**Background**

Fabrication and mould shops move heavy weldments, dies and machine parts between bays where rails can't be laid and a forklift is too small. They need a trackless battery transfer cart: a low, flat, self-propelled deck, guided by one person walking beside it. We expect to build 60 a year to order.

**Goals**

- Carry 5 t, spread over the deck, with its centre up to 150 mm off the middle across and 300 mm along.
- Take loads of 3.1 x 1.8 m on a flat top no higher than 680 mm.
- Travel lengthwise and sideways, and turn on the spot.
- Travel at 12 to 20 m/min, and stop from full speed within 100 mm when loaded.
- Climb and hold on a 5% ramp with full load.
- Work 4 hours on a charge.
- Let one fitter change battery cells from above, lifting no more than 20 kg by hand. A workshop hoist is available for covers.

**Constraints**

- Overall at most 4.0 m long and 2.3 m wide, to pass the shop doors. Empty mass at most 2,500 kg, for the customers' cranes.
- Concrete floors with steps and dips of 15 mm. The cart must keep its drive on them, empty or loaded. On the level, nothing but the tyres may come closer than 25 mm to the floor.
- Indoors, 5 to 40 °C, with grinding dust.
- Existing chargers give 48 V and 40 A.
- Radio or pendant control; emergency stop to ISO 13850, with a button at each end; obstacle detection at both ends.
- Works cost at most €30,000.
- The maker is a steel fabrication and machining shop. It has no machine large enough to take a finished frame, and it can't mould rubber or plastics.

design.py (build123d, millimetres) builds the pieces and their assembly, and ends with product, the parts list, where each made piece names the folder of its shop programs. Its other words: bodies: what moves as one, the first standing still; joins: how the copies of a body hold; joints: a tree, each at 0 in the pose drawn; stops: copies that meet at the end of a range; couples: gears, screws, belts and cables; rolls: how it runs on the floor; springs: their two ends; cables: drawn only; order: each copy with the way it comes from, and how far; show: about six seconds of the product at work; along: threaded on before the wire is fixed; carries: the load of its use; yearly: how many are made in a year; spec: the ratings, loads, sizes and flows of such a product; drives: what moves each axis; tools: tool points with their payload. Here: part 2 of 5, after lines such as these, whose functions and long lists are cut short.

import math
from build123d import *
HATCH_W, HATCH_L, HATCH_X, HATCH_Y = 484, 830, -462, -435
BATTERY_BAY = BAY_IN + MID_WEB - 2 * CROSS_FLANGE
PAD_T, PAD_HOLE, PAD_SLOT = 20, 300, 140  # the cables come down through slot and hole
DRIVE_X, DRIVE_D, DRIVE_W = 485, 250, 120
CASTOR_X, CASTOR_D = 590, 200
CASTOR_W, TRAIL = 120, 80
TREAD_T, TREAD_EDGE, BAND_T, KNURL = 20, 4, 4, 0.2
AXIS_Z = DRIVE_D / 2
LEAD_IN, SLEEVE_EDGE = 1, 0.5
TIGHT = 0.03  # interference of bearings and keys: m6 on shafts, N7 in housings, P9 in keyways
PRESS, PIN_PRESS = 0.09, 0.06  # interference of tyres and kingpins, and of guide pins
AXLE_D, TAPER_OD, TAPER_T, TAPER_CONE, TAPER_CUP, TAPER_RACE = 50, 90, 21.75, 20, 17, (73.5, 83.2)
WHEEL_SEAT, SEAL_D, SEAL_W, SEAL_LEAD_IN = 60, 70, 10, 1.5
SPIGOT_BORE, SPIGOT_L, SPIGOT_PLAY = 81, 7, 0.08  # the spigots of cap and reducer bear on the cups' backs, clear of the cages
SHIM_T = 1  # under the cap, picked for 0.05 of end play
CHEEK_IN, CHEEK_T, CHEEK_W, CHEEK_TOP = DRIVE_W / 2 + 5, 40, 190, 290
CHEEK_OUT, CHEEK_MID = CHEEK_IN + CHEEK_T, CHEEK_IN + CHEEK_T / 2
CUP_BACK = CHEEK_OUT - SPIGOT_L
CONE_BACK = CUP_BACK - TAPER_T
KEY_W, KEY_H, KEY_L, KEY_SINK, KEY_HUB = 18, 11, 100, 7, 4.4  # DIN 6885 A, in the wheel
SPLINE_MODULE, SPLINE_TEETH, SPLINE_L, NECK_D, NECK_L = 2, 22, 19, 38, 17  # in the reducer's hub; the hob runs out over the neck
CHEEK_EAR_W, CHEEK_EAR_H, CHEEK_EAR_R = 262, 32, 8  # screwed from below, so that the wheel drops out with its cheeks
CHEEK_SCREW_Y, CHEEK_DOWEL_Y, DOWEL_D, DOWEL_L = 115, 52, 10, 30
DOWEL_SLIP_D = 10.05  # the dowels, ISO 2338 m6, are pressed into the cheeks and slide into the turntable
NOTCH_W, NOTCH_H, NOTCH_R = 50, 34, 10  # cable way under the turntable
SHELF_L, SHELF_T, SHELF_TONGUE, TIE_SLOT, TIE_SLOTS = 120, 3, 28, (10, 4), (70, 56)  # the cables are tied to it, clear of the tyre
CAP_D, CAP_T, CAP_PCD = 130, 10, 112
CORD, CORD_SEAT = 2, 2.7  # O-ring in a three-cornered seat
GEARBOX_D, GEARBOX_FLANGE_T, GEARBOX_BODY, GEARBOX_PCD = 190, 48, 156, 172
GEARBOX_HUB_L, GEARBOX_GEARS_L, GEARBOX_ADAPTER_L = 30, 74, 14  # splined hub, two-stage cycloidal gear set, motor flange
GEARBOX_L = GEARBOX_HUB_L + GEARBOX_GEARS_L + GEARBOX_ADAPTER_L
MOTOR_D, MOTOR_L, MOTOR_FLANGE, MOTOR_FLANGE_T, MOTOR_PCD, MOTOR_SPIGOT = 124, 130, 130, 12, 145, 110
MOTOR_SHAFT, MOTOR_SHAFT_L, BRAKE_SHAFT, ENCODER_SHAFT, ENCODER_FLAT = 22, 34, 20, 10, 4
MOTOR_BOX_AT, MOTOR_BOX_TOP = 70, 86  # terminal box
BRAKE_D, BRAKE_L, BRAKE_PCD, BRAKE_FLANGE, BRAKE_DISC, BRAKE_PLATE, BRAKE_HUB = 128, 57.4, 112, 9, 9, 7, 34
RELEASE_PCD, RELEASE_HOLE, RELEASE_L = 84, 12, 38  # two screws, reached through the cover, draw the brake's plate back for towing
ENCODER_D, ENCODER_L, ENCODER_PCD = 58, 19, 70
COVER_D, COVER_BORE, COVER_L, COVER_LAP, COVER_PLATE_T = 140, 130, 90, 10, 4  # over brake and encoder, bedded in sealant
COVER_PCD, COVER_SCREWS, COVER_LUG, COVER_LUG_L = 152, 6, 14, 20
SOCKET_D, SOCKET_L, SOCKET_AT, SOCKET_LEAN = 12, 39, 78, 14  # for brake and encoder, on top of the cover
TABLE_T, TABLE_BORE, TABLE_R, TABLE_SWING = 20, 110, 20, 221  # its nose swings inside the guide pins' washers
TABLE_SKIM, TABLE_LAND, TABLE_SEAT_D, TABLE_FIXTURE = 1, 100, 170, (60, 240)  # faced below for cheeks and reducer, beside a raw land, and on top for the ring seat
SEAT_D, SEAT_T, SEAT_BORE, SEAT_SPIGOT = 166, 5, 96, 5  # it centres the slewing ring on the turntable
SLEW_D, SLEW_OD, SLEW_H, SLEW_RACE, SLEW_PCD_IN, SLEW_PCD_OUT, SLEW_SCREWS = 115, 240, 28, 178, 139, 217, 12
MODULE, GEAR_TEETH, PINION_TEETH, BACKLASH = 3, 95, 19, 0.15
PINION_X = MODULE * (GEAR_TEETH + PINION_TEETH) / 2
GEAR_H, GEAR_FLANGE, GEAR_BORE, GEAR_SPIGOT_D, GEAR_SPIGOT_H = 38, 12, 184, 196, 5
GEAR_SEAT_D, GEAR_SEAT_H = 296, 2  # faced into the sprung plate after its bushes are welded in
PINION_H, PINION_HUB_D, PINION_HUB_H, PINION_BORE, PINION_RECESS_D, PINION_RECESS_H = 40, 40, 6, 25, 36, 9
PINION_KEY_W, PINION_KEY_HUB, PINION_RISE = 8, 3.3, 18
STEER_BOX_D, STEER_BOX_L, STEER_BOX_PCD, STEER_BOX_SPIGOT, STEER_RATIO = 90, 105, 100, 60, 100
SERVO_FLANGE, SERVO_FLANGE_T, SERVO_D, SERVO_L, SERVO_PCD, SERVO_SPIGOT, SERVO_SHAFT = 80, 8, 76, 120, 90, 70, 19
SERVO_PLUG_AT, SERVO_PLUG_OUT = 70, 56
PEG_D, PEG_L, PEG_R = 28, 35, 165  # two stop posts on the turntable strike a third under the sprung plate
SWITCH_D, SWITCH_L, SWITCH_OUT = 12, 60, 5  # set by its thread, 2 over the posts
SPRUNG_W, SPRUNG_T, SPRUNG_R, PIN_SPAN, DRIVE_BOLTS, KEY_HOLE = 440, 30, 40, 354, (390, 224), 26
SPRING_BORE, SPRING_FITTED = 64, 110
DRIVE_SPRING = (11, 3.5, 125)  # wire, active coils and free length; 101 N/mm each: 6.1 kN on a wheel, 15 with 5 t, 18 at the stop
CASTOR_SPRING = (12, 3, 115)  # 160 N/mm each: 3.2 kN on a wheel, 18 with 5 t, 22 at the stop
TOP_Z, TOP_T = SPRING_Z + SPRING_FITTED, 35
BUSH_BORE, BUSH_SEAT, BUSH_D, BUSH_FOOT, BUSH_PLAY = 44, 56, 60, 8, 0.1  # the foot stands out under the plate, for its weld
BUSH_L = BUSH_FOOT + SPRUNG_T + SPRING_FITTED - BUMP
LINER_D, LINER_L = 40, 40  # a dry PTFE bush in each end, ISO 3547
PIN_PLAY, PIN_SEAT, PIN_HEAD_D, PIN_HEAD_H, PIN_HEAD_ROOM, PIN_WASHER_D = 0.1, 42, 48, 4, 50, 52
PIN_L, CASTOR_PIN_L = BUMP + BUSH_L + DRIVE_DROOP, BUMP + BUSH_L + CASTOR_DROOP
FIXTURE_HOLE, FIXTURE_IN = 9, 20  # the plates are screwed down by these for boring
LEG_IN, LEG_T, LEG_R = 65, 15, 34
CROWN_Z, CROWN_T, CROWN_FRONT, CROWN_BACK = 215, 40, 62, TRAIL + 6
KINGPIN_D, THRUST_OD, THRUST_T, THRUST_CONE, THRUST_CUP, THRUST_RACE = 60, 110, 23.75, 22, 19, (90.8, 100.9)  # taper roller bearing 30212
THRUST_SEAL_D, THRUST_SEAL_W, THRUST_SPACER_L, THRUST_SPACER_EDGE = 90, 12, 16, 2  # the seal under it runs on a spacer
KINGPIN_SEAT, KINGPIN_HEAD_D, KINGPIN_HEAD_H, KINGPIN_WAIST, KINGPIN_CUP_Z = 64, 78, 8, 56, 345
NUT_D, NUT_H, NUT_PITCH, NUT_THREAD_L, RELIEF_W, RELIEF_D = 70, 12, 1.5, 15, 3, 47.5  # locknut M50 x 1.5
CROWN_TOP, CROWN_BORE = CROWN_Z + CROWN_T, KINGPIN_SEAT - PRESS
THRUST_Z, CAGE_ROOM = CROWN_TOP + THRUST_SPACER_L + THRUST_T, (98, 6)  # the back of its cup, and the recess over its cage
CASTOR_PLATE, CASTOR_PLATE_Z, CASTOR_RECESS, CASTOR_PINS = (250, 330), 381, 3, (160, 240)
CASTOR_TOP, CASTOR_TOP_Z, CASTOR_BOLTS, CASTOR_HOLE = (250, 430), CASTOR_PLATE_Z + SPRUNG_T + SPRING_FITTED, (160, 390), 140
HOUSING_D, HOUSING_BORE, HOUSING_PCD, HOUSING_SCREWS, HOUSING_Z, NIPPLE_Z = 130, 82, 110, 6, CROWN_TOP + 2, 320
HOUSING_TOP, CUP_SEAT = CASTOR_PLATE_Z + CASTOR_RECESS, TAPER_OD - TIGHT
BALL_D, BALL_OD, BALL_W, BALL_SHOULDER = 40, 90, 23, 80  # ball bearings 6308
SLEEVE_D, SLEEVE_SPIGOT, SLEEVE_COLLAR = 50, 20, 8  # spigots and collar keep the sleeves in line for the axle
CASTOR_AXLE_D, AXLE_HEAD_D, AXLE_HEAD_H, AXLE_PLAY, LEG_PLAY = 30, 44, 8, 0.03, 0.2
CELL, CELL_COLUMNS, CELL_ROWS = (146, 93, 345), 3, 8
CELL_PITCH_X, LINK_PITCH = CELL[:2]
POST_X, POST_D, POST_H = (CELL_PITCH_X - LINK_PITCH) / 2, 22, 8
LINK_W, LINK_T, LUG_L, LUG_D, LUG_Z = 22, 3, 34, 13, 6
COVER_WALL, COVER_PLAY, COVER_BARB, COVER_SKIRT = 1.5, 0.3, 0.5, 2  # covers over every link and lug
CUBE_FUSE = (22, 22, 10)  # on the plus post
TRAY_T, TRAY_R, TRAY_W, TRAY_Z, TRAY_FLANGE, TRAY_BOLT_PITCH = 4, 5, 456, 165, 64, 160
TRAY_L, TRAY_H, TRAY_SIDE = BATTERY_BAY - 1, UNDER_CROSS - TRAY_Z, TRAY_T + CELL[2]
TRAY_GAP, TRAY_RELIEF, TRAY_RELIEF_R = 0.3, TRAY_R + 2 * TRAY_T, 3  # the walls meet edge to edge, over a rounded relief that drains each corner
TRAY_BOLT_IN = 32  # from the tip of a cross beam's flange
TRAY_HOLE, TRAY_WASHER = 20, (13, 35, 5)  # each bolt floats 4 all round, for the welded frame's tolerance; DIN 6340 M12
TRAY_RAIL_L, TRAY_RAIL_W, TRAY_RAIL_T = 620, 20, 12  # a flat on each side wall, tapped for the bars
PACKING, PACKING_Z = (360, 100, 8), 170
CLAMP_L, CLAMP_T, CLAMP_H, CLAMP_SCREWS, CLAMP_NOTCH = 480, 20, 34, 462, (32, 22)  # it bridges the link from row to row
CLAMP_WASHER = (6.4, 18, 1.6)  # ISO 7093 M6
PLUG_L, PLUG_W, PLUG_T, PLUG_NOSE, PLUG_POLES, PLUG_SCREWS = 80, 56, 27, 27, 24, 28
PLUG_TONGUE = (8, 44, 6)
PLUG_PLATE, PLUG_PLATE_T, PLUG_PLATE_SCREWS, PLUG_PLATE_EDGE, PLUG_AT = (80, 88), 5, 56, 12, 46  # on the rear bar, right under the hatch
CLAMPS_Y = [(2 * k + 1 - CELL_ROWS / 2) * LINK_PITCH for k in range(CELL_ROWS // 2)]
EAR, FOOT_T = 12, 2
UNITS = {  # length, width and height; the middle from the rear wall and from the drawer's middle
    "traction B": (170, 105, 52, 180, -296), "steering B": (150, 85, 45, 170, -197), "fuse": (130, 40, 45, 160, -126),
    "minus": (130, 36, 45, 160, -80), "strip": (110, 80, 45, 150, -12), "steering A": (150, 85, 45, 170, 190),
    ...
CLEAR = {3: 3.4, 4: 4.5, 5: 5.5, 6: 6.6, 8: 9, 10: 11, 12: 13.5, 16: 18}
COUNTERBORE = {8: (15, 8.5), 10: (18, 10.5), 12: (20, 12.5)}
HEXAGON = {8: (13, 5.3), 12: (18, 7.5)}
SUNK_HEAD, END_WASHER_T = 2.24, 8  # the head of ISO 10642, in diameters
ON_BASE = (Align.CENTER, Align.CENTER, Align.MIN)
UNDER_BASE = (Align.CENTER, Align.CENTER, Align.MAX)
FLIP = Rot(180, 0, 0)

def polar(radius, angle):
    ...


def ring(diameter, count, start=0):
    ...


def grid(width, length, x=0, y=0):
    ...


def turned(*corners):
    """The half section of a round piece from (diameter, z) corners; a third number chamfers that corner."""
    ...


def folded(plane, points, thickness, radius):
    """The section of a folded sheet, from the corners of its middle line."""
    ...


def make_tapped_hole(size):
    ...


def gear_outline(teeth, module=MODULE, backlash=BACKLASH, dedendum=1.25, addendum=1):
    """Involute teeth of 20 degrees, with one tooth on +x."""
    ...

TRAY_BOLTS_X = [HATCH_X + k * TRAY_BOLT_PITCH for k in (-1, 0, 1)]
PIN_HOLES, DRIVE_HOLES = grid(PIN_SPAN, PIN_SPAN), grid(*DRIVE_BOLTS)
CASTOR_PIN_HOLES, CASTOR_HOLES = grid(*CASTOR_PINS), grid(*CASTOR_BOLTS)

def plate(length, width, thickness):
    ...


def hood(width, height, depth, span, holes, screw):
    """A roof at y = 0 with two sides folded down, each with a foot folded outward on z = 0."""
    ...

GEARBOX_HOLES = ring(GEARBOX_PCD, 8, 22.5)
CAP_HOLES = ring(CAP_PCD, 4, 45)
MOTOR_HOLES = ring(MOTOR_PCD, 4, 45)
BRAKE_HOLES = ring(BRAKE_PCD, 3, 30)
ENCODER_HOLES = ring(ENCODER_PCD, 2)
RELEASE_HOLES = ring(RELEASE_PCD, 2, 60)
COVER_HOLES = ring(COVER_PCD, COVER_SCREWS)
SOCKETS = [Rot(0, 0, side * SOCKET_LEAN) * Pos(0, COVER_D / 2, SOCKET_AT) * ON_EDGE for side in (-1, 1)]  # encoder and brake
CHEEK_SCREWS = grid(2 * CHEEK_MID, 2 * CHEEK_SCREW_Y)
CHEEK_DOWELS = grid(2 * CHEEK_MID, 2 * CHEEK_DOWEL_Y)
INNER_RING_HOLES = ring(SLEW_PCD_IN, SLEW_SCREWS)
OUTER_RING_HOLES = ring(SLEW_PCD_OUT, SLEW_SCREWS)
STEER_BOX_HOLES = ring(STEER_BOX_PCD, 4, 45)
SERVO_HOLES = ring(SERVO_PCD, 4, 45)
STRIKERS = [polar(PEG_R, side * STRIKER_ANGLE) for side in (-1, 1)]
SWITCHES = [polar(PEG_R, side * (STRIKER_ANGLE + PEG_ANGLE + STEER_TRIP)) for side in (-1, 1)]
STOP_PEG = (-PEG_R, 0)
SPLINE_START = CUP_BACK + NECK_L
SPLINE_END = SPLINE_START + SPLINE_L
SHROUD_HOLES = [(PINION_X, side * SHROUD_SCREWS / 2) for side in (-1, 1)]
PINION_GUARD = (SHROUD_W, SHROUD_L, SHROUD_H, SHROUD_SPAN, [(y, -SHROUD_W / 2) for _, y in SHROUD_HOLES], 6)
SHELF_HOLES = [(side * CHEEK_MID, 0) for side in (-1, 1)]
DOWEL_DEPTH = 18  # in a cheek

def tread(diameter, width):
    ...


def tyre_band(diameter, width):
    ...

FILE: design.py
def make_axle_blank():
    """Each seat is smaller than the one before, so that nothing is pressed over another's; a seal runs on the collar."""
    half, seat, wheel, tip = DRIVE_W / 2, AXLE_D + TIGHT, WHEEL_SEAT + TIGHT, SPLINE_MODULE * (SPLINE_TEETH + 2)
    with BuildPart() as blank:
        revolve(turned((0, -SPLINE_END), (tip, -SPLINE_END, LEAD_IN), (tip, -SPLINE_START), (NECK_D, -SPLINE_START), (NECK_D, -CUP_BACK),
                       (seat, -CUP_BACK, LEAD_IN), (seat, -CONE_BACK), (SEAL_D, -CONE_BACK, SEAL_LEAD_IN), (SEAL_D, -half, 0.5), (wheel, -half),
                       (wheel, half - 0.5, LEAD_IN), (seat, half - 0.5), (seat, CUP_BACK, LEAD_IN), (0, CUP_BACK)), Axis.Z)
    return blank.part


def make_drive_axle():
    with BuildPart() as axle:
        add(make_axle_blank())
        with BuildSketch(Plane.XY.offset(-SPLINE_END)):
            Circle(AXLE_D)
            add(gear_outline(SPLINE_TEETH, SPLINE_MODULE, addendum=1.1), mode=Mode.SUBTRACT)
        extrude(amount=SPLINE_L, mode=Mode.SUBTRACT)
        with BuildSketch(Plane.YZ.offset(WHEEL_SEAT / 2 - KEY_SINK)):
            SlotOverall(KEY_L, KEY_W - TIGHT, rotation=90)
        extrude(amount=KEY_SINK + 1, mode=Mode.SUBTRACT)
    return axle.part


def make_wheel_key():
    """It lies along z on x = 0."""
    with BuildPart() as key:
        with BuildSketch(Plane.YZ):
            SlotOverall(KEY_L, KEY_W, rotation=90)
        extrude(amount=KEY_H)
        chamfer(key.edges().group_by(Axis.X)[0], 0.5)
    return key.part


def sleeve(bore, outside, length, edge=SLEEVE_EDGE):
    with BuildPart() as tube:
        revolve(turned((bore, 0, edge), (outside, 0, edge), (outside, length, edge), (bore, length, edge)), Axis.Z)
    return tube.part


def make_seal_spacer():
    return sleeve(AXLE_D + 0.1, SEAL_D, CONE_BACK - DRIVE_W / 2, SEAL_LEAD_IN)


def make_shim():
    return sleeve(SPIGOT_BORE, TAPER_OD - 0.2, SHIM_T, 0.1)


def cheek_outline(stock=0):
    top = CHEEK_TOP - AXIS_Z
    with BuildSketch() as outline:
        Circle(CHEEK_W / 2)
        Rectangle(CHEEK_W, top, align=(Align.CENTER, Align.MIN))
        with Locations((0, top + stock)):
            Rectangle(CHEEK_EAR_W, CHEEK_EAR_H + 1.5 * stock, align=(Align.CENTER, Align.MAX))
        fillet(outline.vertices().filter_by(lambda v: abs(abs(v.X) - CHEEK_W / 2) < 0.01 and v.Y > top / 2), CHEEK_EAR_R)
        with Locations((0, top)):
            RectangleRounded(NOTCH_W, 2 * NOTCH_H, NOTCH_R, mode=Mode.SUBTRACT)
    return outline.sketch


def make_fork_cheek():
    """It takes the reducer or the bearing cap. The axle runs along z, the wheel lies below z = 0 and the turntable above +y."""
    top = CHEEK_TOP - AXIS_Z
    with BuildPart() as cheek:
        extrude(cheek_outline(), CHEEK_T)
        revolve(turned((0, 0), (TAPER_OD + 2 * LEAD_IN, 0), (TAPER_OD, LEAD_IN), (TAPER_OD, CHEEK_T - CORD_SEAT), (TAPER_OD + 2 * CORD_SEAT, CHEEK_T), (0, CHEEK_T)),
                Axis.Z, mode=Mode.SUBTRACT)
        with Locations(*GEARBOX_HOLES):
            Hole(8 / 2)
        with Locations(*[(x, y, CHEEK_T) for x, y in CAP_HOLES]):
            add(make_tapped_hole(8), mode=Mode.SUBTRACT)
        with Locations(*[Location((side * CHEEK_SCREW_Y, top, CHEEK_T / 2), (-90, 0, 0)) for side in (-1, 1)]):
            Hole(CLEAR[16] / 2, CHEEK_EAR_H)
        with Locations(*[Location((side * CHEEK_DOWEL_Y, top, CHEEK_T / 2), (-90, 0, 0)) for side in (-1, 1)]):
            CounterSinkHole(DOWEL_D / 2, DOWEL_D / 2 + 0.5, DOWEL_DEPTH, 90)
        with Locations(Location((0, top - NOTCH_H, CHEEK_T / 2), (-90, 0, 0))):
            add(make_tapped_hole(6), mode=Mode.SUBTRACT)
    return cheek.part


def make_cable_shelf():
    """A tongue at each side lies in a cheek's notch."""
    with BuildPart() as shelf:
        with BuildSketch():
            RectangleRounded(2 * (CHEEK_IN - 2), SHELF_L, 10)
            RectangleRounded(2 * CHEEK_OUT, SHELF_TONGUE, 4)
            with Locations(*SHELF_HOLES):
                Circle(CLEAR[6] / 2, mode=Mode.SUBTRACT)
            with Locations(*grid(*TIE_SLOTS)):
                SlotOverall(*TIE_SLOT, mode=Mode.SUBTRACT)
        extrude(amount=SHELF_T)
    return shelf.part


def make_bearing_cap():
    outside, spigot = TAPER_OD - SPIGOT_PLAY, SHIM_T - SPIGOT_L
    with BuildPart() as cap:
        revolve(turned((0, CAP_T), (CAP_D, CAP_T, LEAD_IN), (CAP_D, 0, 0.5), (outside, 0), (outside, spigot, LEAD_IN), (SPIGOT_BORE, spigot), (SPIGOT_BORE, 0), (0, 0)), Axis.Z)
        with Locations(*CAP_HOLES):
            Hole(CLEAR[8] / 2)
    return cap.part


def make_brake_cover():
    with BuildPart() as cover:
        add(sleeve(COVER_BORE, COVER_D, COVER_L))
        with Locations(*SOCKETS):
            Hole(SOCKET_D / 2, COVER_D - COVER_BORE)
    return cover.part


def lugged_outline(diameter):
    """A disc with a lug for each of the brake cover's screws."""
    with BuildSketch() as outline:
        Circle(diameter / 2)
        with PolarLocations(0, COVER_SCREWS // 2, angular_range=180):
            SlotCenterToCenter(COVER_PCD, COVER_LUG)
    return outline.sketch


def make_cover_plate():
    with BuildPart() as end:
        extrude(lugged_outline(COVER_D), COVER_PLATE_T)
        with Locations(*COVER_HOLES):
            Hole(CLEAR[6] / 2)
        with Locations(*RELEASE_HOLES):
            Hole(RELEASE_HOLE / 2)
    return end.part


def turntable_outline():
    back, nose, wing = -CHEEK_OUT - 8, PINION_X + STEER_BOX_D / 2 + 8, STRIKERS[1]
    half = [(back, CHEEK_EAR_W / 2 + 6), (wing[0] - 25, wing[1] + 26), (wing[0] + 25, wing[1] + 26), (nose, STEER_BOX_D / 2 + 4)]
    with BuildSketch() as outline:
        Polygon(*[(x, -y) for x, y in half], *reversed(half), align=None)
        fillet(outline.vertices(), TABLE_R)
        Circle(TABLE_SWING, mode=Mode.INTERSECT)
    return outline.sketch


def make_turntable():
    with BuildPart() as table:
        extrude(turntable_outline(), TABLE_T)
        with PolarLocations(TABLE_LAND / 2, 2):
            Box(TABLE_SWING, 2 * TABLE_SWING, TABLE_SKIM, align=(Align.MIN, Align.CENTER, Align.MIN), mode=Mode.SUBTRACT)
        with GridLocations(*TABLE_FIXTURE, 2, 2):
            Hole(FIXTURE_HOLE / 2)
        with Locations((0, 0, TABLE_T - TABLE_SKIM)):
            Cylinder(TABLE_SEAT_D / 2, TABLE_SKIM, align=ON_BASE, mode=Mode.SUBTRACT)
            CounterSinkHole(TABLE_BORE / 2, TABLE_BORE / 2 + LEAD_IN, counter_sink_angle=90)
        with Locations(*INNER_RING_HOLES):
            Hole(8 / 2)
        with Locations(*CHEEK_SCREWS):
            Hole(16 / 2)
        with Locations(*[(PINION_X + x, y, TABLE_T) for x, y in STEER_BOX_HOLES]):
            CounterBoreHole(CLEAR[8] / 2, COUNTERBORE[8][0] / 2, COUNTERBORE[8][1])
        with Locations(*CHEEK_DOWELS):
            Hole(DOWEL_SLIP_D / 2)
        with Locations(*STRIKERS):
            Hole(12 / 2)
        with Locations(*SHROUD_HOLES):
            Hole(6 / 2)
        with Locations((PINION_X, 0)):
            Hole(STEER_BOX_SPIGOT / 2)
    return table.part


def make_stop_post():
    (recess, depth), hole = COUNTERBORE[12], CLEAR[12]
    with BuildPart() as post:
        revolve(turned((hole, 0), (PEG_D, 0, 0.5), (PEG_D, PEG_L, 0.5), (recess, PEG_L), (recess, PEG_L - depth), (hole, PEG_L - depth)), Axis.Z)
    return post.part


def make_ring_seat():
    lower, upper, top = TABLE_BORE - 0.08, SLEW_D - 0.05, SEAT_T + SEAT_SPIGOT
    with BuildPart() as seat:
        revolve(turned((SEAT_BORE, -SEAT_SPIGOT, LEAD_IN), (lower, -SEAT_SPIGOT, LEAD_IN), (lower, 0), (SEAT_D, 0), (SEAT_D, SEAT_T), (upper, SEAT_T),
                       (upper, top, LEAD_IN), (SEAT_BORE, top, LEAD_IN)), Axis.Z)
        with Locations(*INNER_RING_HOLES):
            Hole(CLEAR[8] / 2)
    return seat.part


def gear_blank_section():
    """The flange's underside, which lies on the slewing ring, is z = 0."""
    tip, low, top = MODULE * (GEAR_TEETH + 2), GEAR_FLANGE - GEAR_H, GEAR_FLANGE + GEAR_SPIGOT_H
    return turned((GEAR_BORE, 0), (SLEW_OD, 0), (SLEW_OD, low, LEAD_IN), (tip, low), (tip, GEAR_FLANGE), (GEAR_SPIGOT_D - 0.2, GEAR_FLANGE),
                  (GEAR_SPIGOT_D - 0.2, top, LEAD_IN), (GEAR_BORE, top))


def make_gear_blank():
    with BuildPart() as blank:
        revolve(gear_blank_section(), Axis.Z)
    return blank.part


def make_steering_gear():
    with BuildPart() as gear:
        extrude(gear_outline(GEAR_TEETH), GEAR_H, both=True)
        add(make_gear_blank(), mode=Mode.INTERSECT)
        with Locations(*OUTER_RING_HOLES):
            Hole(CLEAR[8] / 2)
    return gear.part


def make_pinion_blank():
    tip, floor = MODULE * (PINION_TEETH + 2), PINION_H - PINION_RECESS_H
    with BuildPart() as blank:
        revolve(turned((PINION_BORE, 0, LEAD_IN), (PINION_HUB_D, 0, 0.5), (PINION_HUB_D, PINION_HUB_H), (tip, PINION_HUB_H), (tip, PINION_H),
                       (PINION_RECESS_D, PINION_H), (PINION_RECESS_D, floor), (PINION_BORE, floor)), Axis.Z)
    return blank.part


def make_pinion():
    with BuildPart() as pinion:
        extrude(gear_outline(PINION_TEETH), PINION_H)
        add(make_pinion_blank(), mode=Mode.INTERSECT)
        Box(PINION_BORE / 2 + PINION_KEY_HUB, PINION_KEY_W, PINION_H, align=(Align.MIN, Align.CENTER, Align.MIN), mode=Mode.SUBTRACT)
    return pinion.part


def end_washer(outside):
    """For the end of a shaft, with a countersunk M10 screw."""
    with BuildPart() as washer:
        with BuildSketch():
            Circle(outside / 2)
        extrude(amount=END_WASHER_T)
        chamfer(washer.edges().group_by(Axis.Z)[-1], LEAD_IN)
        with Locations((0, 0, END_WASHER_T)):
            CounterSinkHole(CLEAR[10] / 2, SUNK_HEAD * 10 / 2, counter_sink_angle=90)
    return washer.part


def make_pinion_washer():
    return end_washer(PINION_RECESS_D - 2)


def make_pinion_guard():
    return hood(*PINION_GUARD)


def sprung_outline():
    with BuildSketch() as outline:
        RectangleRounded(SPRUNG_W, SPRUNG_W, SPRUNG_R)
    return outline.sketch


def make_sprung_plate():
    with BuildPart() as sprung:
        extrude(sprung_outline(), SPRUNG_T)
        Cylinder(GEAR_SEAT_D / 2, GEAR_SEAT_H, align=ON_BASE, mode=Mode.SUBTRACT)
        with Locations(Pos(0, 0, GEAR_SEAT_H) * FLIP):
            CounterSinkHole(GEAR_SPIGOT_D / 2, GEAR_SPIGOT_D / 2 + LEAD_IN, counter_sink_angle=90)
        with Locations((0, 0, SPRUNG_T)):
            with Locations(*PIN_HOLES):
                CounterSinkHole(BUSH_SEAT / 2, BUSH_SEAT / 2 + 0.5, counter_sink_angle=90)
            with Locations(*DRIVE_HOLES):  # the top plate's screws and their key pass here
                Hole(KEY_HOLE / 2)
            with Locations(*OUTER_RING_HOLES):
                Hole(CLEAR[8] / 2)
            with Locations(*SWITCHES):
                Hole(SWITCH_D / 2)
            with Locations(STOP_PEG):
                Hole(12 / 2)
            with Locations(*fixture_holes(SPRUNG_W, SPRUNG_W)):
                Hole(FIXTURE_HOLE / 2)
    return sprung.part


def fixture_holes(width, length):
    return ring(width - 2 * FIXTURE_IN, 2) + ring(length - 2 * FIXTURE_IN, 2, 90)


def top_outline(size, hole):
    with BuildSketch() as outline:
        RectangleRounded(*size, SPRUNG_R)
        Circle(hole / 2, mode=Mode.SUBTRACT)
    return outline.sketch


def top_plate(size, hole, pins, screws):
    with BuildPart() as top:
        extrude(top_outline(size, hole), TOP_T)
        with Locations(*[(x, y, TOP_T) for x, y in pins]):
            CounterSinkHole(PIN_SEAT / 2, PIN_SEAT / 2 + LEAD_IN, counter_sink_angle=90)
        with Locations(*screws):
            Hole(CLEAR[16] / 2)
        with Locations(*fixture_holes(*size)):
            Hole(FIXTURE_HOLE / 2)
    return top.part


DRIVE_TOP_PLATE = ((SPRUNG_W, SPRUNG_W), PAD_HOLE, PIN_HOLES, DRIVE_HOLES)
CASTOR_TOP_PLATE = (CASTOR_TOP, CASTOR_HOLE, CASTOR_PIN_HOLES, CASTOR_HOLES)


def make_drive_top_plate():
    return top_plate(*DRIVE_TOP_PLATE)


def make_castor_top_plate():
    return top_plate(*CASTOR_TOP_PLATE)


def make_guide_bush(stock=0):
    seat, shoulder, bore = BUSH_SEAT - BUSH_PLAY, BUSH_FOOT + SPRUNG_T, BUSH_BORE - 2 * stock
    with BuildPart() as bush:
        revolve(turned((bore, 0, LEAD_IN + stock), (seat, 0, 0.5), (seat, shoulder), (BUSH_D, shoulder), (BUSH_D, BUSH_L, LEAD_IN), (bore, BUSH_L, LEAD_IN + stock)), Axis.Z)
    return bush.part


def make_guide_liner():
    return sleeve(LINER_D, BUSH_BORE, LINER_L, 0.4)


def guide_pin(length, stock=0):
    """It is pressed down through the top plate, whose underside is z = 0."""
    shank, seat, top = LINER_D - PIN_PLAY + 2 * stock, PIN_SEAT + PIN_PRESS + 2 * stock, TOP_T + PIN_HEAD_H
    with BuildPart() as pin:
        revolve(turned((0, -length), (shank, -length, 1.5 + stock), (shank, 0), (seat, LEAD_IN), (seat, TOP_T), (PIN_HEAD_D, TOP_T), (PIN_HEAD_D, top, LEAD_IN), (0, top)), Axis.Z)
        with Locations(Pos(0, 0, -length) * FLIP):
            add(make_tapped_hole(10), mode=Mode.SUBTRACT)
    return pin.part


def make_guide_pin():
    return guide_pin(PIN_L)


def make_castor_guide_pin():
    return guide_pin(CASTOR_PIN_L)


def make_pin_washer():
    return end_washer(PIN_WASHER_D)


def coil_spring(wire):
    with BuildPart() as spring:
        with BuildSketch():
            Circle(SPRING_BORE / 2 + wire)
            Circle(SPRING_BORE / 2, mode=Mode.SUBTRACT)
        extrude(amount=SPRING_FITTED)
    return spring.part


def make_suspension_spring():
    return coil_spring(DRIVE_SPRING[0])


def make_castor_spring():
    return coil_spring(CASTOR_SPRING[0])


# The castor

HOUSING_HOLES = ring(HOUSING_PCD, HOUSING_SCREWS)
FORK_W = 2 * (LEG_IN + LEG_T)


def make_castor_band():
    return tyre_band(CASTOR_D, CASTOR_W)


def make_castor_tread():
    return tread(CASTOR_D, CASTOR_W)


def make_castor_core():
    outside, bore, half, seat = CASTOR_D - 2 * TREAD_T, BALL_OD - TIGHT, CASTOR_W / 2, CASTOR_W / 2 - BALL_W
    with BuildPart() as core:
        revolve(turned((bore, -half, LEAD_IN), (outside, -half, LEAD_IN), (outside, half, LEAD_IN), (bore, half, LEAD_IN), (bore, seat),
                       (BALL_SHOULDER, seat), (BALL_SHOULDER, -seat), (bore, -seat)), Axis.Z)
    return core.part


def leg_outline():
    """The axle is the origin; the kingpin stands at -x."""
    top = CROWN_Z - CASTOR_D / 2
    front, back = polar(LEG_R, 235), polar(LEG_R, 0)
    with BuildSketch() as outline:
        with BuildLine():
            Polyline(back, (CROWN_BACK - TRAIL - 5, top), (5 - CROWN_FRONT - TRAIL, top), (5 - CROWN_FRONT - TRAIL, top - 25), front)
            ThreePointArc(front, polar(LEG_R, 300), back)
        make_face()
    return outline.sketch


def make_castor_leg():
    with BuildPart() as leg:
        extrude(leg_outline(), LEG_T)
        with Locations(FLIP):
            CounterSinkHole(CASTOR_AXLE_D / 2, CASTOR_AXLE_D / 2 + LEAD_IN, counter_sink_angle=90)
    return leg.part


def crown_outline():
    with BuildSketch() as outline:
        with Locations((0, (CROWN_BACK - CROWN_FRONT) / 2)):
            RectangleRounded(FORK_W + 16, CROWN_FRONT + CROWN_BACK, 8)
    return outline.sketch


def make_castor_crown():
    with BuildPart() as crown:
        extrude(crown_outline(), CROWN_T)
        with Locations(FLIP):
            CounterSinkHole(CROWN_BORE / 2, CROWN_BORE / 2 + LEAD_IN, counter_sink_angle=90)
    return crown.part


KINGPIN_CONE = KINGPIN_CUP_Z + TAPER_T - CROWN_Z  # the cone's back, from the kingpin's head


def make_kingpin():
    """It is pressed into the crown. Both cones slide on, and the locknut sets them."""
    step, seat, end = CROWN_T + THRUST_SPACER_L + THRUST_CONE + 2, KINGPIN_CONE - TAPER_CONE - 6, KINGPIN_CONE + NUT_THREAD_L
    lower, upper = KINGPIN_D - AXLE_PLAY, AXLE_D - AXLE_PLAY
    with BuildPart() as pin:
        revolve(turned((0, -KINGPIN_HEAD_H), (KINGPIN_HEAD_D, -KINGPIN_HEAD_H, LEAD_IN), (KINGPIN_HEAD_D, 0), (KINGPIN_SEAT, 0),
                       (KINGPIN_SEAT, CROWN_T - 1, LEAD_IN), (lower, CROWN_T - 1), (lower, step, LEAD_IN),
                       (KINGPIN_WAIST, step), (KINGPIN_WAIST, seat, LEAD_IN), (upper, seat), (upper, KINGPIN_CONE - RELIEF_W), (RELIEF_D, KINGPIN_CONE - RELIEF_W),
                       (RELIEF_D, KINGPIN_CONE), (AXLE_D, KINGPIN_CONE), (AXLE_D, end, NUT_PITCH), (0, end)), Axis.Z)
    return pin.part


def make_thrust_spacer():
    return sleeve(KINGPIN_D + 0.1, THRUST_SEAL_D, THRUST_SPACER_L, THRUST_SPACER_EDGE)


def make_swivel_housing():
    thrust, cup, top = THRUST_Z - HOUSING_Z, KINGPIN_CUP_Z - HOUSING_Z, HOUSING_TOP - HOUSING_Z
    outside, seat, (room, room_h) = HOUSING_D - 0.1, THRUST_OD - TIGHT, CAGE_ROOM
    with BuildPart() as housing:
        revolve(turned((seat, 0, LEAD_IN), (outside, 0, LEAD_IN), (outside, top, LEAD_IN), (CUP_SEAT, top, LEAD_IN), (CUP_SEAT, cup),
                       (HOUSING_BORE, cup), (HOUSING_BORE, thrust + room_h), (room, thrust + room_h), (room, thrust), (seat, thrust)), Axis.Z)
        with Locations(*[(x, y, top) for x, y in HOUSING_HOLES]):
            add(make_tapped_hole(10), mode=Mode.SUBTRACT)
        with Locations(Location((0, -HOUSING_D / 2, NIPPLE_Z - HOUSING_Z), (90, 0, 0))):
            Hole(8 / 2, HOUSING_D / 3)
    return housing.part


def castor_plate_outline():
    with BuildSketch() as outline:
        RectangleRounded(*CASTOR_PLATE, SPRUNG_R)
    return outline.sketch


def make_castor_plate():
    with BuildPart() as sprung:
        extrude(castor_plate_outline(), SPRUNG_T)
        Cylinder(HOUSING_D / 2, CASTOR_RECESS, align=ON_BASE, mode=Mode.SUBTRACT)
        with Locations((0, 0, SPRUNG_T)):
            with Locations(*CASTOR_PIN_HOLES):
                CounterSinkHole(BUSH_SEAT / 2, BUSH_SEAT / 2 + 0.5, counter_sink_angle=90)
            with Locations(*HOUSING_HOLES):
                CounterBoreHole(CLEAR[10] / 2, COUNTERBORE[10][0] / 2, COUNTERBORE[10][1])
            with Locations(*fixture_holes(*CASTOR_PLATE)):
                Hole(FIXTURE_HOLE / 2)
    return sprung.part


CASTOR_AXLE_L = FORK_W - 1


def make_castor_axle():
    shank = CASTOR_AXLE_D - AXLE_PLAY
    with BuildPart() as axle:
        revolve(turned((0, -AXLE_HEAD_H), (AXLE_HEAD_D, -AXLE_HEAD_H, LEAD_IN), (AXLE_HEAD_D, 0), (shank, 0), (shank, CASTOR_AXLE_L, LEAD_IN), (0, CASTOR_AXLE_L)), Axis.Z)
        with Locations((0, 0, CASTOR_AXLE_L)):
            add(make_tapped_hole(10), mode=Mode.SUBTRACT)
    return axle.part


def make_axle_washer():
    return end_washer(AXLE_HEAD_D)


def make_inner_sleeve():
    bore, collar, half, edge = CASTOR_AXLE_D + 0.4, BALL_SHOULDER - 0.6, CASTOR_W / 2 - BALL_W, SLEEVE_EDGE
    side = [(bore, half, LEAD_IN), (SLEEVE_D, half, edge), (SLEEVE_D, SLEEVE_COLLAR / 2), (collar, SLEEVE_COLLAR / 2, LEAD_IN)]
    with BuildPart() as tube:
        revolve(turned(*side, *[(d, -z, *rest) for d, z, *rest in reversed(side)]), Axis.Z)
    return tube.part


def make_outer_sleeve():
    """Its spigot, below z = 0, sits in the bearing."""
    bore, spigot, length = CASTOR_AXLE_D + AXLE_PLAY, BALL_D - AXLE_PLAY, LEG_IN - LEG_PLAY - CASTOR_W / 2
    with BuildPart() as tube:
        revolve(turned((bore, -SLEEVE_SPIGOT, LEAD_IN), (spigot, -SLEEVE_SPIGOT, LEAD_IN), (spigot, 0), (SLEEVE_D, 0), (SLEEVE_D, length, LEAD_IN), (bore, length, LEAD_IN)), Axis.Z)
    return tube.part


# Bought bearings, seals, motors and reducers


def taper_cup(outside, width, race):
    """Its back is z = 0."""
    with BuildPart() as cup:
        revolve(turned((race[0], 0), (outside, 0, 1.3), (outside, width), (race[1], width)), Axis.Z)
    return cup.part


def taper_cone(bore, total, width, cup, race):
    """The inner ring as it lies in its cup, with its cage of rollers drawn as one ridge."""
    rollers = [(race[0] + (race[1] - race[0]) * z / cup - 0.12, z) for z in (3, cup - 1)]
    small, large = 1.2 * bore, 1.42 * bore
    with BuildPart() as cone:
        revolve(turned((bore, total - width), (small, total - width), (small, 3), *rollers, (large, cup + 2), (large, total), (bore, total, 1.3)), Axis.Z)
    return cone.part


def make_taper_cup():
    return taper_cup(TAPER_OD, TAPER_CUP, TAPER_RACE)


def make_taper_cone():
    return taper_cone(AXLE_D, TAPER_T, TAPER_CONE, TAPER_CUP, TAPER_RACE)


def make_thrust_cup():
    return taper_cup(THRUST_OD, THRUST_CUP, THRUST_RACE)


def make_thrust_cone():
    return taper_cone(KINGPIN_D, THRUST_T, THRUST_CONE, THRUST_CUP, THRUST_RACE)


def make_locknut():
    with BuildPart() as nut:
        revolve(turned((AXLE_D, 0), (NUT_D - 9, 0), (NUT_D, 3), (NUT_D, NUT_H), (AXLE_D, NUT_H)), Axis.Z)
        with PolarLocations(NUT_D / 2, 4):
            Box(5, 6, NUT_H, align=ON_BASE, mode=Mode.SUBTRACT)
    return nut.part


def shaft_seal(bore, outside, width):
    """The air side is z = 0."""
    with BuildPart() as seal:
        revolve(turned((bore + 3.5, 0), (outside, 0, 0.7), (outside, width, 0.7), (outside - 5, width), (outside - 5.5, 2.2), (bore + 5, 2.2),
                       (bore + 5.5, width - 0.4), (bore + 3.5, width - 0.4), (bore, width - 3), (bore + 3.3, 2.2)), Axis.Z)
    return seal.part


def make_shaft_seal():
    return shaft_seal(SEAL_D, TAPER_OD, SEAL_W)


def make_swivel_seal():
    return shaft_seal(THRUST_SEAL_D, THRUST_OD, THRUST_SEAL_W)


def make_o_ring():
    with BuildPart() as cord:
        Torus((TAPER_OD + CORD) / 2, CORD / 2)
    return cord.part


def make_ball_inner_ring():
    return sleeve(BALL_D, 57, BALL_W, 1.2)


def make_ball_outer_ring():
    """With its balls and both seals."""
    with BuildPart() as outer:
        revolve(turned((57.1, 1.5), (76, 1.5), (76, 0), (BALL_OD, 0, 1.2), (BALL_OD, BALL_W, 1.2), (76, BALL_W), (76, BALL_W - 1.5), (57.1, BALL_W - 1.5)), Axis.Z)
    return outer.part


def make_slew_outer_ring():
    race, middle, roller = SLEW_RACE + 0.5, SLEW_H / 2, 8
    with BuildPart() as outer:
        revolve(turned((race, 0), (SLEW_OD, 0, 1), (SLEW_OD, SLEW_H, 1), (race, SLEW_H), (race, middle + roller), (race + 2 * roller, middle), (race, middle - roller)), Axis.Z)
        with Locations(*OUTER_RING_HOLES):
            Hole(8 / 2)
    return outer.part

def make_slew_inner_ring():
    """The row of crossed rollers is drawn as one ridge."""
    race, middle, roller = SLEW_RACE - 0.5, SLEW_H / 2, 8.4
    with BuildPart() as inner:
        revolve(turned((SLEW_D, 0, 1), (race, 0), (race, middle - roller), (race + 2 * roller, middle), (race, middle + roller), (race, SLEW_H), (SLEW_D, SLEW_H, 1)), Axis.Z)
        with Locations(*[(x, y, SLEW_H) for x, y in INNER_RING_HOLES]):
            CounterBoreHole(CLEAR[8] / 2, COUNTERBORE[8][0] / 2, COUNTERBORE[8][1])
    return inner.part


ADAPTER_AT = GEARBOX_L - GEARBOX_ADAPTER_L
CARRIER_D, CARRIER_END = 140, GEARBOX_L - MOTOR_SHAFT_L - 1  # the cycloid discs run in the carrier; the spur stage lies behind it


def make_traction_reducer():
    """Its flange lies on z = 0 and the motor sits on its far end."""
    spigot, room = TAPER_OD - SPIGOT_PLAY, GEARBOX_HUB_L - 0.1
    with BuildPart() as case:
        revolve(turned((SPIGOT_BORE, -SPIGOT_L), (spigot, -SPIGOT_L, LEAD_IN), (spigot, 0), (GEARBOX_D, 0, 1), (GEARBOX_D, GEARBOX_FLANGE_T, 2), (GEARBOX_BODY, GEARBOX_FLANGE_T),
                       (GEARBOX_BODY, ADAPTER_AT + 2, 2), (0, ADAPTER_AT + 2), (0, ADAPTER_AT), (CARRIER_D + 0.1, ADAPTER_AT), (CARRIER_D + 0.1, room), (SPIGOT_BORE, room)), Axis.Z)
        with BuildSketch(Plane.XY.offset(ADAPTER_AT)):
            RectangleRounded(MOTOR_FLANGE, MOTOR_FLANGE, 14)
        extrude(amount=GEARBOX_ADAPTER_L)
        with Locations((0, 0, GEARBOX_L)):
            CounterBoreHole(44.1 / 2, MOTOR_SPIGOT / 2, 5, GEARBOX_ADAPTER_L)
            with Locations(*MOTOR_HOLES):
                Hole(8 / 2, GEARBOX_ADAPTER_L)
        with Locations(*[(x, y, GEARBOX_FLANGE_T) for x, y in GEARBOX_HOLES]):
            Hole(CLEAR[8] / 2, GEARBOX_FLANGE_T)
    return case.part


def make_reducer_output():
    """The carrier with its splined hub."""
    start = SPLINE_START - CHEEK_OUT
    with BuildPart() as hub:
        revolve(turned((0, start), (SEAL_D, start, LEAD_IN), (SEAL_D, GEARBOX_HUB_L), (CARRIER_D, GEARBOX_HUB_L), (CARRIER_D, CARRIER_END), (0, CARRIER_END)), Axis.Z)
        extrude(Rot(0, 0, 90) * gear_outline(SPLINE_TEETH, SPLINE_MODULE, 0, 0.6, 1.25), GEARBOX_HUB_L, mode=Mode.SUBTRACT)
    return hub.part


def keyed_coupling(shaft, key, outside, start, shoulder, end):
    """A reducer's input: its first stage as one disc, and a socket for a keyed motor shaft, open toward +z."""
    with BuildPart() as socket:
        revolve(turned((0, start), (1.6 * outside, start), (1.6 * outside, shoulder), (outside, shoulder), (outside, end), (shaft, end, LEAD_IN), (shaft, start + 1), (0, start + 1)), Axis.Z)
        with Locations((0, 0, start + 1)):
            Box(key, shaft / 2 + key / 2, end - start, align=(Align.CENTER, Align.MIN, Align.MIN), mode=Mode.SUBTRACT)
    return socket.part


def make_reducer_input():
    return keyed_coupling(MOTOR_SHAFT, 6, 44, CARRIER_END + 0.2, ADAPTER_AT - 0.1, GEARBOX_L - 6)


def make_traction_motor():
    """Its flange lies on z = 0, its shaft points to -z and its terminal box to +y."""
    bell, spigot = MOTOR_L - COVER_LAP - COVER_LUG_L, COVER_BORE - 0.2
    with BuildPart() as case:
        with BuildSketch():
            RectangleRounded(MOTOR_FLANGE, MOTOR_FLANGE, 14)
        extrude(amount=MOTOR_FLANGE_T)
        revolve(turned((0, -4), (MOTOR_SPIGOT - 0.05, -4, 0.5), (MOTOR_SPIGOT - 0.05, 0), (MOTOR_D, 0), (MOTOR_D, bell), (spigot, bell), (spigot, MOTOR_L, 1), (0, MOTOR_L)), Axis.Z)
        extrude(Pos(0, 0, bell) * lugged_outline(spigot), COVER_LUG_L)
        with Locations(*[(x, y, bell + COVER_LUG_L) for x, y in COVER_HOLES]):
            Hole(6 / 2, COVER_LUG_L)
        with Locations((0, 0, MOTOR_BOX_AT)):
            Box(56, MOTOR_BOX_TOP, 56, align=(Align.CENTER, Align.MIN, Align.CENTER))
        with Locations((0, 0, 20)):  # the stator's bore
            Cylinder(38, MOTOR_L - 40, align=ON_BASE, mode=Mode.SUBTRACT)
        Hole(25.1 / 2)
        with Locations(*MOTOR_HOLES):
            Hole(CLEAR[8] / 2, MOTOR_FLANGE_T)
        with Locations(*[(x, y, MOTOR_L) for x, y in BRAKE_HOLES]):
            Hole(6 / 2, 18)
    return case.part


def make_traction_rotor():
    """With a key at each end, and a flat for the encoder."""
    tip, brake_end, end = 1 - MOTOR_SHAFT_L, MOTOR_L + 32, MOTOR_L + BRAKE_L + ENCODER_L - 3
    with BuildPart() as rotor:
        revolve(turned((0, tip), (MOTOR_SHAFT, tip, LEAD_IN), (MOTOR_SHAFT, -5), (25, -5), (25, 20.1), (75, 20.1), (75, MOTOR_L - 20.1), (25, MOTOR_L - 20.1),
                       (25, MOTOR_L + BRAKE_FLANGE), (BRAKE_SHAFT, MOTOR_L + BRAKE_FLANGE), (BRAKE_SHAFT, brake_end, LEAD_IN), (ENCODER_SHAFT, brake_end),
                       (ENCODER_SHAFT, end, 0.5), (0, end)), Axis.Z)
        for shaft, start in ((MOTOR_SHAFT, tip + 3), (BRAKE_SHAFT, MOTOR_L + BRAKE_FLANGE + 1)):
            with Locations((0, 0, start)):
                Box(6, shaft / 2 + 2.5, 18, align=(Align.CENTER, Align.MIN, Align.MIN))
        with Locations((0, ENCODER_FLAT, end)):
            Box(ENCODER_SHAFT, ENCODER_SHAFT, ENCODER_L, align=(Align.CENTER, Align.MIN, Align.MAX), mode=Mode.SUBTRACT)
    return rotor.part


def make_brake_body():
    """Flange and coil housing, held apart by three sleeves."""
    coil = BRAKE_FLANGE + BRAKE_DISC + BRAKE_PLATE + 0.2
    with BuildPart() as body:
        Cylinder(BRAKE_D / 2, BRAKE_FLANGE, align=ON_BASE)
        revolve(turned((0, coil), (BRAKE_D, coil), (BRAKE_D, BRAKE_L, 1.5), (0, BRAKE_L)), Axis.Z)
        with Locations(*BRAKE_HOLES):
            Cylinder(5, coil, align=ON_BASE)
            Hole(CLEAR[6] / 2)
        Hole(BRAKE_HUB / 2 + 0.5)
        with Locations(*[(x, y, BRAKE_L) for x, y in ENCODER_HOLES]):
            Hole(3 / 2, 9)
        with Locations(*[(x, y, BRAKE_L) for x, y in RELEASE_HOLES]):
            Hole(CLEAR[6] / 2, BRAKE_L - coil)
    return body.part


def make_brake_plate():
    with BuildPart() as armature:
        with BuildSketch(Plane.XY.offset(BRAKE_FLANGE + BRAKE_DISC)):
            Circle(BRAKE_D / 2 - 0.5)
            Circle(BRAKE_HUB / 2 + 0.5, mode=Mode.SUBTRACT)
            with Locations(*BRAKE_HOLES):
                Circle(5.2, mode=Mode.SUBTRACT)
            with Locations(*RELEASE_HOLES):
                Circle(6 / 2, mode=Mode.SUBTRACT)
        extrude(amount=BRAKE_PLATE)
    return armature.part


def make_brake_disc():
    """It has a tenth of air on each side, as when the coil has lifted the plate."""
    low, lined, hub = BRAKE_FLANGE + 0.1, BRAKE_FLANGE + BRAKE_DISC - 0.1, BRAKE_FLANGE + 20
    with BuildPart() as disc:
        revolve(turned((BRAKE_SHAFT, low), (BRAKE_PCD - 12, low), (BRAKE_PCD - 12, lined), (BRAKE_HUB, lined), (BRAKE_HUB, hub), (BRAKE_SHAFT, hub)), Axis.Z)
        Box(6, BRAKE_SHAFT / 2 + 2.8, hub, align=(Align.CENTER, Align.MIN, Align.MIN), mode=Mode.SUBTRACT)
    return disc.part


def make_encoder():
    with BuildPart() as case:
        revolve(turned((20.1, 0), (ENCODER_D, 0), (ENCODER_D, ENCODER_L, 2), (0, ENCODER_L), (0, ENCODER_L - 2), (20.1, ENCODER_L - 2),
                       (20.1, 9.1), (46, 9.1), (46, 7.9), (20.1, 7.9)), Axis.Z)
        with BuildSketch():  # the torque arm
            SlotCenterToCenter(ENCODER_PCD, 10)
            Circle(12, mode=Mode.SUBTRACT)
            with Locations(*ENCODER_HOLES):
                Circle(CLEAR[3] / 2, mode=Mode.SUBTRACT)
        extrude(amount=FOOT_T)
    return case.part


def make_encoder_hub():
    """With its code disc."""
    with BuildPart() as hub:
        revolve(turned((0, 0), (20, 0), (20, 8), (45, 8), (45, 9), (20, 9), (20, ENCODER_L - 2.1), (0, ENCODER_L - 2.1)), Axis.Z)
        with BuildSketch():
            Circle(ENCODER_SHAFT / 2)
            split(bisect_by=Plane.XZ.offset(-ENCODER_FLAT))
        extrude(amount=ENCODER_L, mode=Mode.SUBTRACT)
    return hub.part


def make_cover_plug():
    """Its head lies on z = 0."""
    barb = -COVER_PLATE_T
    with BuildPart() as plug:
        revolve(turned((0, 2), (RELEASE_HOLE + 4, 2, 1), (RELEASE_HOLE + 4, 0), (RELEASE_HOLE, 0), (RELEASE_HOLE, barb), (RELEASE_HOLE + 1.5, barb), (RELEASE_HOLE - 1, barb - 3), (0, barb - 3)), Axis.Z)
    return plug.part


def connector(thread, flats, length, inside):
    """A keyed socket on z = 0 with its plug in: collar, coupling ring, body and boot."""
    with BuildPart() as pair:
        revolve(turned((0, -inside), (thread, -inside, 0.5), (thread, 0.15 * length), (flats, 0.15 * length, 0.5), (flats, 0.45 * length, 0.5), (thread, 0.45 * length),
                       (thread, 0.8 * length), (0.7 * thread, length), (0, length)), Axis.Z)
        with BuildSketch():
            RegularPolygon(flats / 2, 6, major_radius=False)
        extrude(amount=0.1 * length)
    return pair.part


def make_cover_connector():
    return connector(SOCKET_D, 15, SOCKET_L, (COVER_D - COVER_BORE) / 2)


def make_steering_reducer():
    """Its flange lies under z = 0 and its shaft points up."""
    with BuildPart() as case:
        revolve(turned((0, 5), (STEER_BOX_SPIGOT - 0.05, 5, LEAD_IN), (STEER_BOX_SPIGOT - 0.05, 0), (STEER_BOX_D - 2, 0), (STEER_BOX_D - 2, 16 - STEER_BOX_L), (0, 16 - STEER_BOX_L)), Axis.Z)
        for size, top, depth in ((STEER_BOX_D, 0, 16), (SERVO_FLANGE, 16 - STEER_BOX_L, 16)):
            with BuildSketch(Plane.XY.offset(top)):
                RectangleRounded(size, size, 6)
            extrude(amount=-depth)
        Hole(32.1 / 2)
        with Locations((0, 0, -20)):  # the room of its gears
            Cylinder(33, STEER_BOX_L - 40, align=UNDER_BASE, mode=Mode.SUBTRACT)
        with Locations((0, 0, -STEER_BOX_L)):
            Hole(SERVO_SPIGOT / 2, 4)
            with Locations(*SERVO_HOLES):
                Hole(6 / 2, 15)
        with Locations(*STEER_BOX_HOLES):
            Hole(8 / 2, 16)
    return case.part


def make_steering_shaft():
    """With its planet carrier, its key and a tapped end."""
    low, end = 36 - STEER_BOX_L, PINION_RISE + PINION_H - PINION_RECESS_H - 1
    with BuildPart() as shaft:
        revolve(turned((0, low), (65, low), (65, -20.1), (32, -20.1), (32, PINION_RISE), (PINION_BORE, PINION_RISE), (PINION_BORE, end, LEAD_IN), (10, end), (10, end - 22), (0, end - 22)), Axis.Z)
        with Locations((PINION_BORE / 2 - 4, 0, PINION_RISE + 2)):
            Box(7, PINION_KEY_W, 25, align=(Align.MIN, Align.CENTER, Align.MIN))
    return shaft.part


def make_steering_input():
    return keyed_coupling(SERVO_SHAFT, 6, 32, -35.8, -20.1, -5)


def make_steering_servo():
    """Its flange lies on z = 0 and its shaft points to -z; the encoder is under the end cap."""
    cap = SERVO_L - 26
    with BuildPart() as case:
        with BuildSketch():
            RectangleRounded(SERVO_FLANGE, SERVO_FLANGE, 6)
        extrude(amount=SERVO_FLANGE_T)
        revolve(turned((0, -3), (SERVO_SPIGOT - 0.05, -3, 0.5), (SERVO_SPIGOT - 0.05, 0), (SERVO_D, 0), (SERVO_D, cap), (SERVO_D - 4, cap), (SERVO_D - 4, SERVO_L, 3), (0, SERVO_L)), Axis.Z)
        with Locations(Location((0, 0, SERVO_PLUG_AT), (90, 0, 0))):
            Cylinder(12, SERVO_PLUG_OUT, align=ON_BASE)
        with Locations((0, 0, 12)):
            Cylinder(22, cap - 20, align=ON_BASE, mode=Mode.SUBTRACT)
        Hole(20.1 / 2, cap + 10)
        with Locations(*SERVO_HOLES):
            Hole(CLEAR[6] / 2, SERVO_FLANGE_T + 1)
    return case.part


def make_steering_rotor():
    cap = SERVO_L - 26
    with BuildPart() as rotor:
        revolve(turned((0, -33), (SERVO_SHAFT, -33, LEAD_IN), (SERVO_SHAFT, -4), (20, -4), (20, 12.1), (43, 12.1), (43, cap - 8.1), (20, cap - 8.1), (20, cap + 9), (0, cap + 9)), Axis.Z)
        with Locations((0, 0, -30)):
            Box(6, SERVO_SHAFT / 2 + 2.5, 22, align=(Align.CENTER, Align.MIN, Align.MIN))
    return rotor.part


def make_limit_switch():
    with BuildPart() as switch:
        revolve(turned((0, 0), (SWITCH_D, 0, 0.5), (SWITCH_D, SWITCH_L - 10), (9, SWITCH_L - 10), (9, SWITCH_L), (0, SWITCH_L)), Axis.Z)
    return switch.part


def make_grease_nipple():
    with BuildPart() as nipple:
        revolve(turned((2, -6), (8, -6, 0.5), (8, 0), (6, 3), (4.5, 6), (6.5, 8), (4.5, 10), (2, 10)), Axis.Z)
        with BuildSketch():
            RegularPolygon(9 / 2, 6, major_radius=False)
            Circle(1, mode=Mode.SUBTRACT)
        extrude(amount=3)
    return nipple.part


# The battery

TRAY_HOLES = [(x - HATCH_X, end * (BATTERY_BAY / 2 + TRAY_BOLT_IN)) for end in (-1, 1) for x in TRAY_BOLTS_X]
CLAMP_HOLES = [(side * CLAMP_SCREWS / 2, y) for y in CLAMPS_Y for side in (-1, 1)]
TRAY_RAIL_X = (TRAY_W + TRAY_RAIL_W) / 2 - TRAY_T
TRAY_RAIL_HOLES = [(CLAMP_SCREWS / 2 - TRAY_RAIL_X, y) for y in CLAMPS_Y]
PLUG_PLATE_HOLES = [(side * PLUG_PLATE_SCREWS / 2, 0) for side in (-1, 1)]
PLUG_HOLES = [(0, side * PLUG_SCREWS / 2) for side in (-1, 1)]
PLUG_MATE = Location((PLUG_L - PLUG_NOSE, 0, PLUG_T), (0, 180, 0))


def make_battery_tray():
    """A folded box; each upright corner is shut by a MAG fillet outside, whose bead is not drawn"""
    end, side, floor = (TRAY_L - TRAY_T) / 2, (TRAY_W - TRAY_T) / 2, TRAY_T / 2
    hanger = [(end + TRAY_FLANGE, TRAY_H - floor), (end, TRAY_H - floor), (end, floor)]
    wall = [(side, TRAY_SIDE - TRAY_RAIL_T), (side, floor)]
    with BuildPart() as tray:
        for plane, half, outside in ((Plane.YZ, hanger, TRAY_W), (Plane.XZ, wall, TRAY_L)):
            section = folded(plane, [(-a, z) for a, z in half] + half[::-1], TRAY_T, TRAY_R)
            walls = split(section, Plane.XY.offset(TRAY_RELIEF), mode=Mode.PRIVATE)
            extrude(section, outside / 2 - TRAY_RELIEF, both=True)
            extrude(walls, outside / 2 - TRAY_T - TRAY_GAP, both=True)
        fillet(tray.edges().filter_by(GeomType.LINE).group_by(SortBy.LENGTH)[0].filter_by(lambda edge: edge.is_interior), TRAY_RELIEF_R)
        with Locations(*TRAY_HOLES):
            Hole(TRAY_HOLE / 2)
    return tray.part


def make_tray_rail():
    with BuildPart() as rail:
        add(plate(TRAY_RAIL_W, TRAY_RAIL_L, TRAY_RAIL_T))
        with Locations(*TRAY_RAIL_HOLES):
            Hole(6 / 2)
    return rail.part


def make_tray_washer():
    return sleeve(*TRAY_WASHER, 0.1)


def make_packing():
    return plate(*PACKING)


def clamp_outline():
    with BuildSketch() as outline:
        RectangleRounded(CLAMP_L, CLAMP_H, 1, align=(Align.CENTER, Align.MIN))
        with GridLocations(2 * (CELL_PITCH_X + POST_X), 0, 2, 1):
            RectangleRounded(CLAMP_NOTCH[0], 2 * CLAMP_NOTCH[1], 6, mode=Mode.SUBTRACT)
    return outline.sketch


def make_battery_clamp():
    """It stands on y = 0."""
    with BuildPart() as bar:
        extrude(clamp_outline(), CLAMP_T)
        with Locations(*[Location((side * CLAMP_SCREWS / 2, CLAMP_H, CLAMP_T / 2), (-90, 0, 0)) for side in (-1, 1)]):
            Hole(CLEAR[6] / 2)
        with Locations(*[Location((x, CLAMP_H, CLAMP_T / 2), (-90, 0, 0)) for x, _ in PLUG_PLATE_HOLES]):
            Hole(6 / 2)
    return bar.part


def make_plug_plate():
    """The clamp bar that carries it lies along y = 0."""
    with BuildPart() as seat:
        with BuildSketch():
            with Locations((0, -PLUG_PLATE_EDGE)):
                RectangleRounded(*PLUG_PLATE, 6, align=(Align.CENTER, Align.MIN))
        extrude(amount=PLUG_PLATE_T)
        with Locations(*PLUG_PLATE_HOLES):
            Hole(CLEAR[6] / 2)
        with Locations(*[(x, PLUG_AT + y) for x, y in PLUG_HOLES]):
            Hole(6 / 2)
    return seat.part


def make_clamp_washer():
    return sleeve(*CLAMP_WASHER, 0.1)


def make_battery_plug():
    """One half of a keyed pair: its nose, toward +x, laps the other's, and its tongue clicks into the other's pocket."""
    (length, width, high), root = PLUG_TONGUE, PLUG_L / 2
    low, top = (PLUG_T / 2 - high) / 2, (PLUG_T / 2 + high) / 2
    with BuildSketch(Plane.XZ) as tongue:
        Polygon((root, low), (root + length, low), (root + length, top), (root + length / 2, top + COVER_BARB), (root + length / 2 - COVER_BARB, top), (root, top), align=None)
    with BuildPart() as plug:
        with BuildSketch():
            RectangleRounded(PLUG_L, PLUG_W, 3)
            with Locations(*PLUG_HOLES):
                Circle(CLEAR[6] / 2, mode=Mode.SUBTRACT)
        extrude(amount=PLUG_T)
        with Locations((root, 0, PLUG_T / 2)):
            Box(PLUG_NOSE, PLUG_W, PLUG_T, align=(Align.MAX, Align.CENTER, Align.MIN), mode=Mode.SUBTRACT)
        extrude(tongue.sketch, width / 2, both=True)
        extrude(PLUG_MATE * tongue.sketch, width / 2, both=True, mode=Mode.SUBTRACT)
    return plug.part


def make_cell():
    posts = [(side * POST_X, 0, CELL[2]) for side in (-1, 1)]
    with BuildPart() as cell:
        Box(*CELL, align=ON_BASE)
        chamfer(cell.edges().group_by(Axis.Z)[0], 4)
        with Locations(*posts):
            Cylinder(POST_D / 2, POST_H, align=ON_BASE)
            with Locations((0, 0, POST_H)):
                Hole(8 / 2, 16)
        with Locations((0, CELL[1] / 4, CELL[2])):  # the relief valve
            Cylinder(9, 4, align=ON_BASE)
    return cell.part


def make_cell_link():
    with BuildPart() as link:
        with BuildSketch():
            SlotCenterToCenter(LINK_PITCH, LINK_W)
            with GridLocations(LINK_PITCH, 0, 2, 1):
                Circle(CLEAR[8] / 2, mode=Mode.SUBTRACT)
        extrude(amount=LINK_T)
    return link.part


def make_cable_lug():
    with BuildPart() as lug:
        with BuildSketch():
            with Locations((7, 0)):
                SlotCenterToCenter(14, 18)
            Circle(8.4 / 2, mode=Mode.SUBTRACT)
        extrude(amount=LINK_T)
        with Locations(Location((14, 0, LUG_Z), (0, 90, 0))):
            Cylinder(LUG_D / 2, LUG_L - 14, align=ON_BASE)
    return lug.part


def make_cube_fuse():
    with BuildPart() as fuse:
        with BuildSketch():
            RectangleRounded(*CUBE_FUSE[:2], 3)
            Circle(CLEAR[8] / 2, mode=Mode.SUBTRACT)
        extrude(amount=CUBE_FUSE[2])
    return fuse.part


def make_link_cover():
    """It shrouds a link and both bolts; the link's underside is z = 0."""
    inside, high = LINK_W + 2 * COVER_PLAY, COVER_SKIRT + LINK_T + HEXAGON[8][1] + 1
    with BuildPart() as cover:
        for width, amount, mode in ((inside + 2 * COVER_WALL, high + COVER_WALL, Mode.ADD), (inside, high, Mode.SUBTRACT)):
            with BuildSketch(Plane.XY.offset(-COVER_SKIRT)):
                SlotCenterToCenter(LINK_PITCH, width)
            extrude(amount=amount, mode=mode)
        for side in (-1, 1):
            with BuildSketch(Plane.YZ):  # a barb with its ramp
                Polygon((side * inside / 2, 0), (side * (LINK_W / 2 - COVER_BARB), 0), (side * inside / 2, -COVER_SKIRT), align=None)
            extrude(amount=LINK_PITCH / 5, both=True)
    return cover.part


def make_terminal_boot():
    """It shrouds a lug and its bolt, and its slit end clips over the lug's barrel."""
    half, high = POST_D / 2 + COVER_PLAY, COVER_SKIRT + LUG_Z + LUG_D / 2 + 1
    with BuildPart() as boot:
        for grow, end, mode in ((COVER_WALL, LUG_L + 4, Mode.ADD), (0, LUG_L - 4, Mode.SUBTRACT)):
            with BuildSketch(Plane.XY.offset(-COVER_SKIRT)):
                with Locations((-half - grow, 0)):
                    RectangleRounded(half + grow + end, 2 * (half + grow), 2 + grow, align=(Align.MIN, Align.CENTER))
            extrude(amount=high + grow, mode=mode)
        with BuildSketch(Plane.YZ):
            with Locations((0, LUG_Z)):
                Circle(LUG_D / 2)
                Rectangle(LUG_D - 2 * COVER_BARB, high, align=(Align.CENTER, Align.MAX))
        extrude(amount=2 * LUG_L, mode=Mode.SUBTRACT)
    return boot.part


# The control drawer: its rear wall is x = 0, its underside z = 0

UNIT_HOLES = [(x + end * (length + EAR) / 2, y) for length, _, _, x, y in UNITS.values() for end in (-1, 1)]
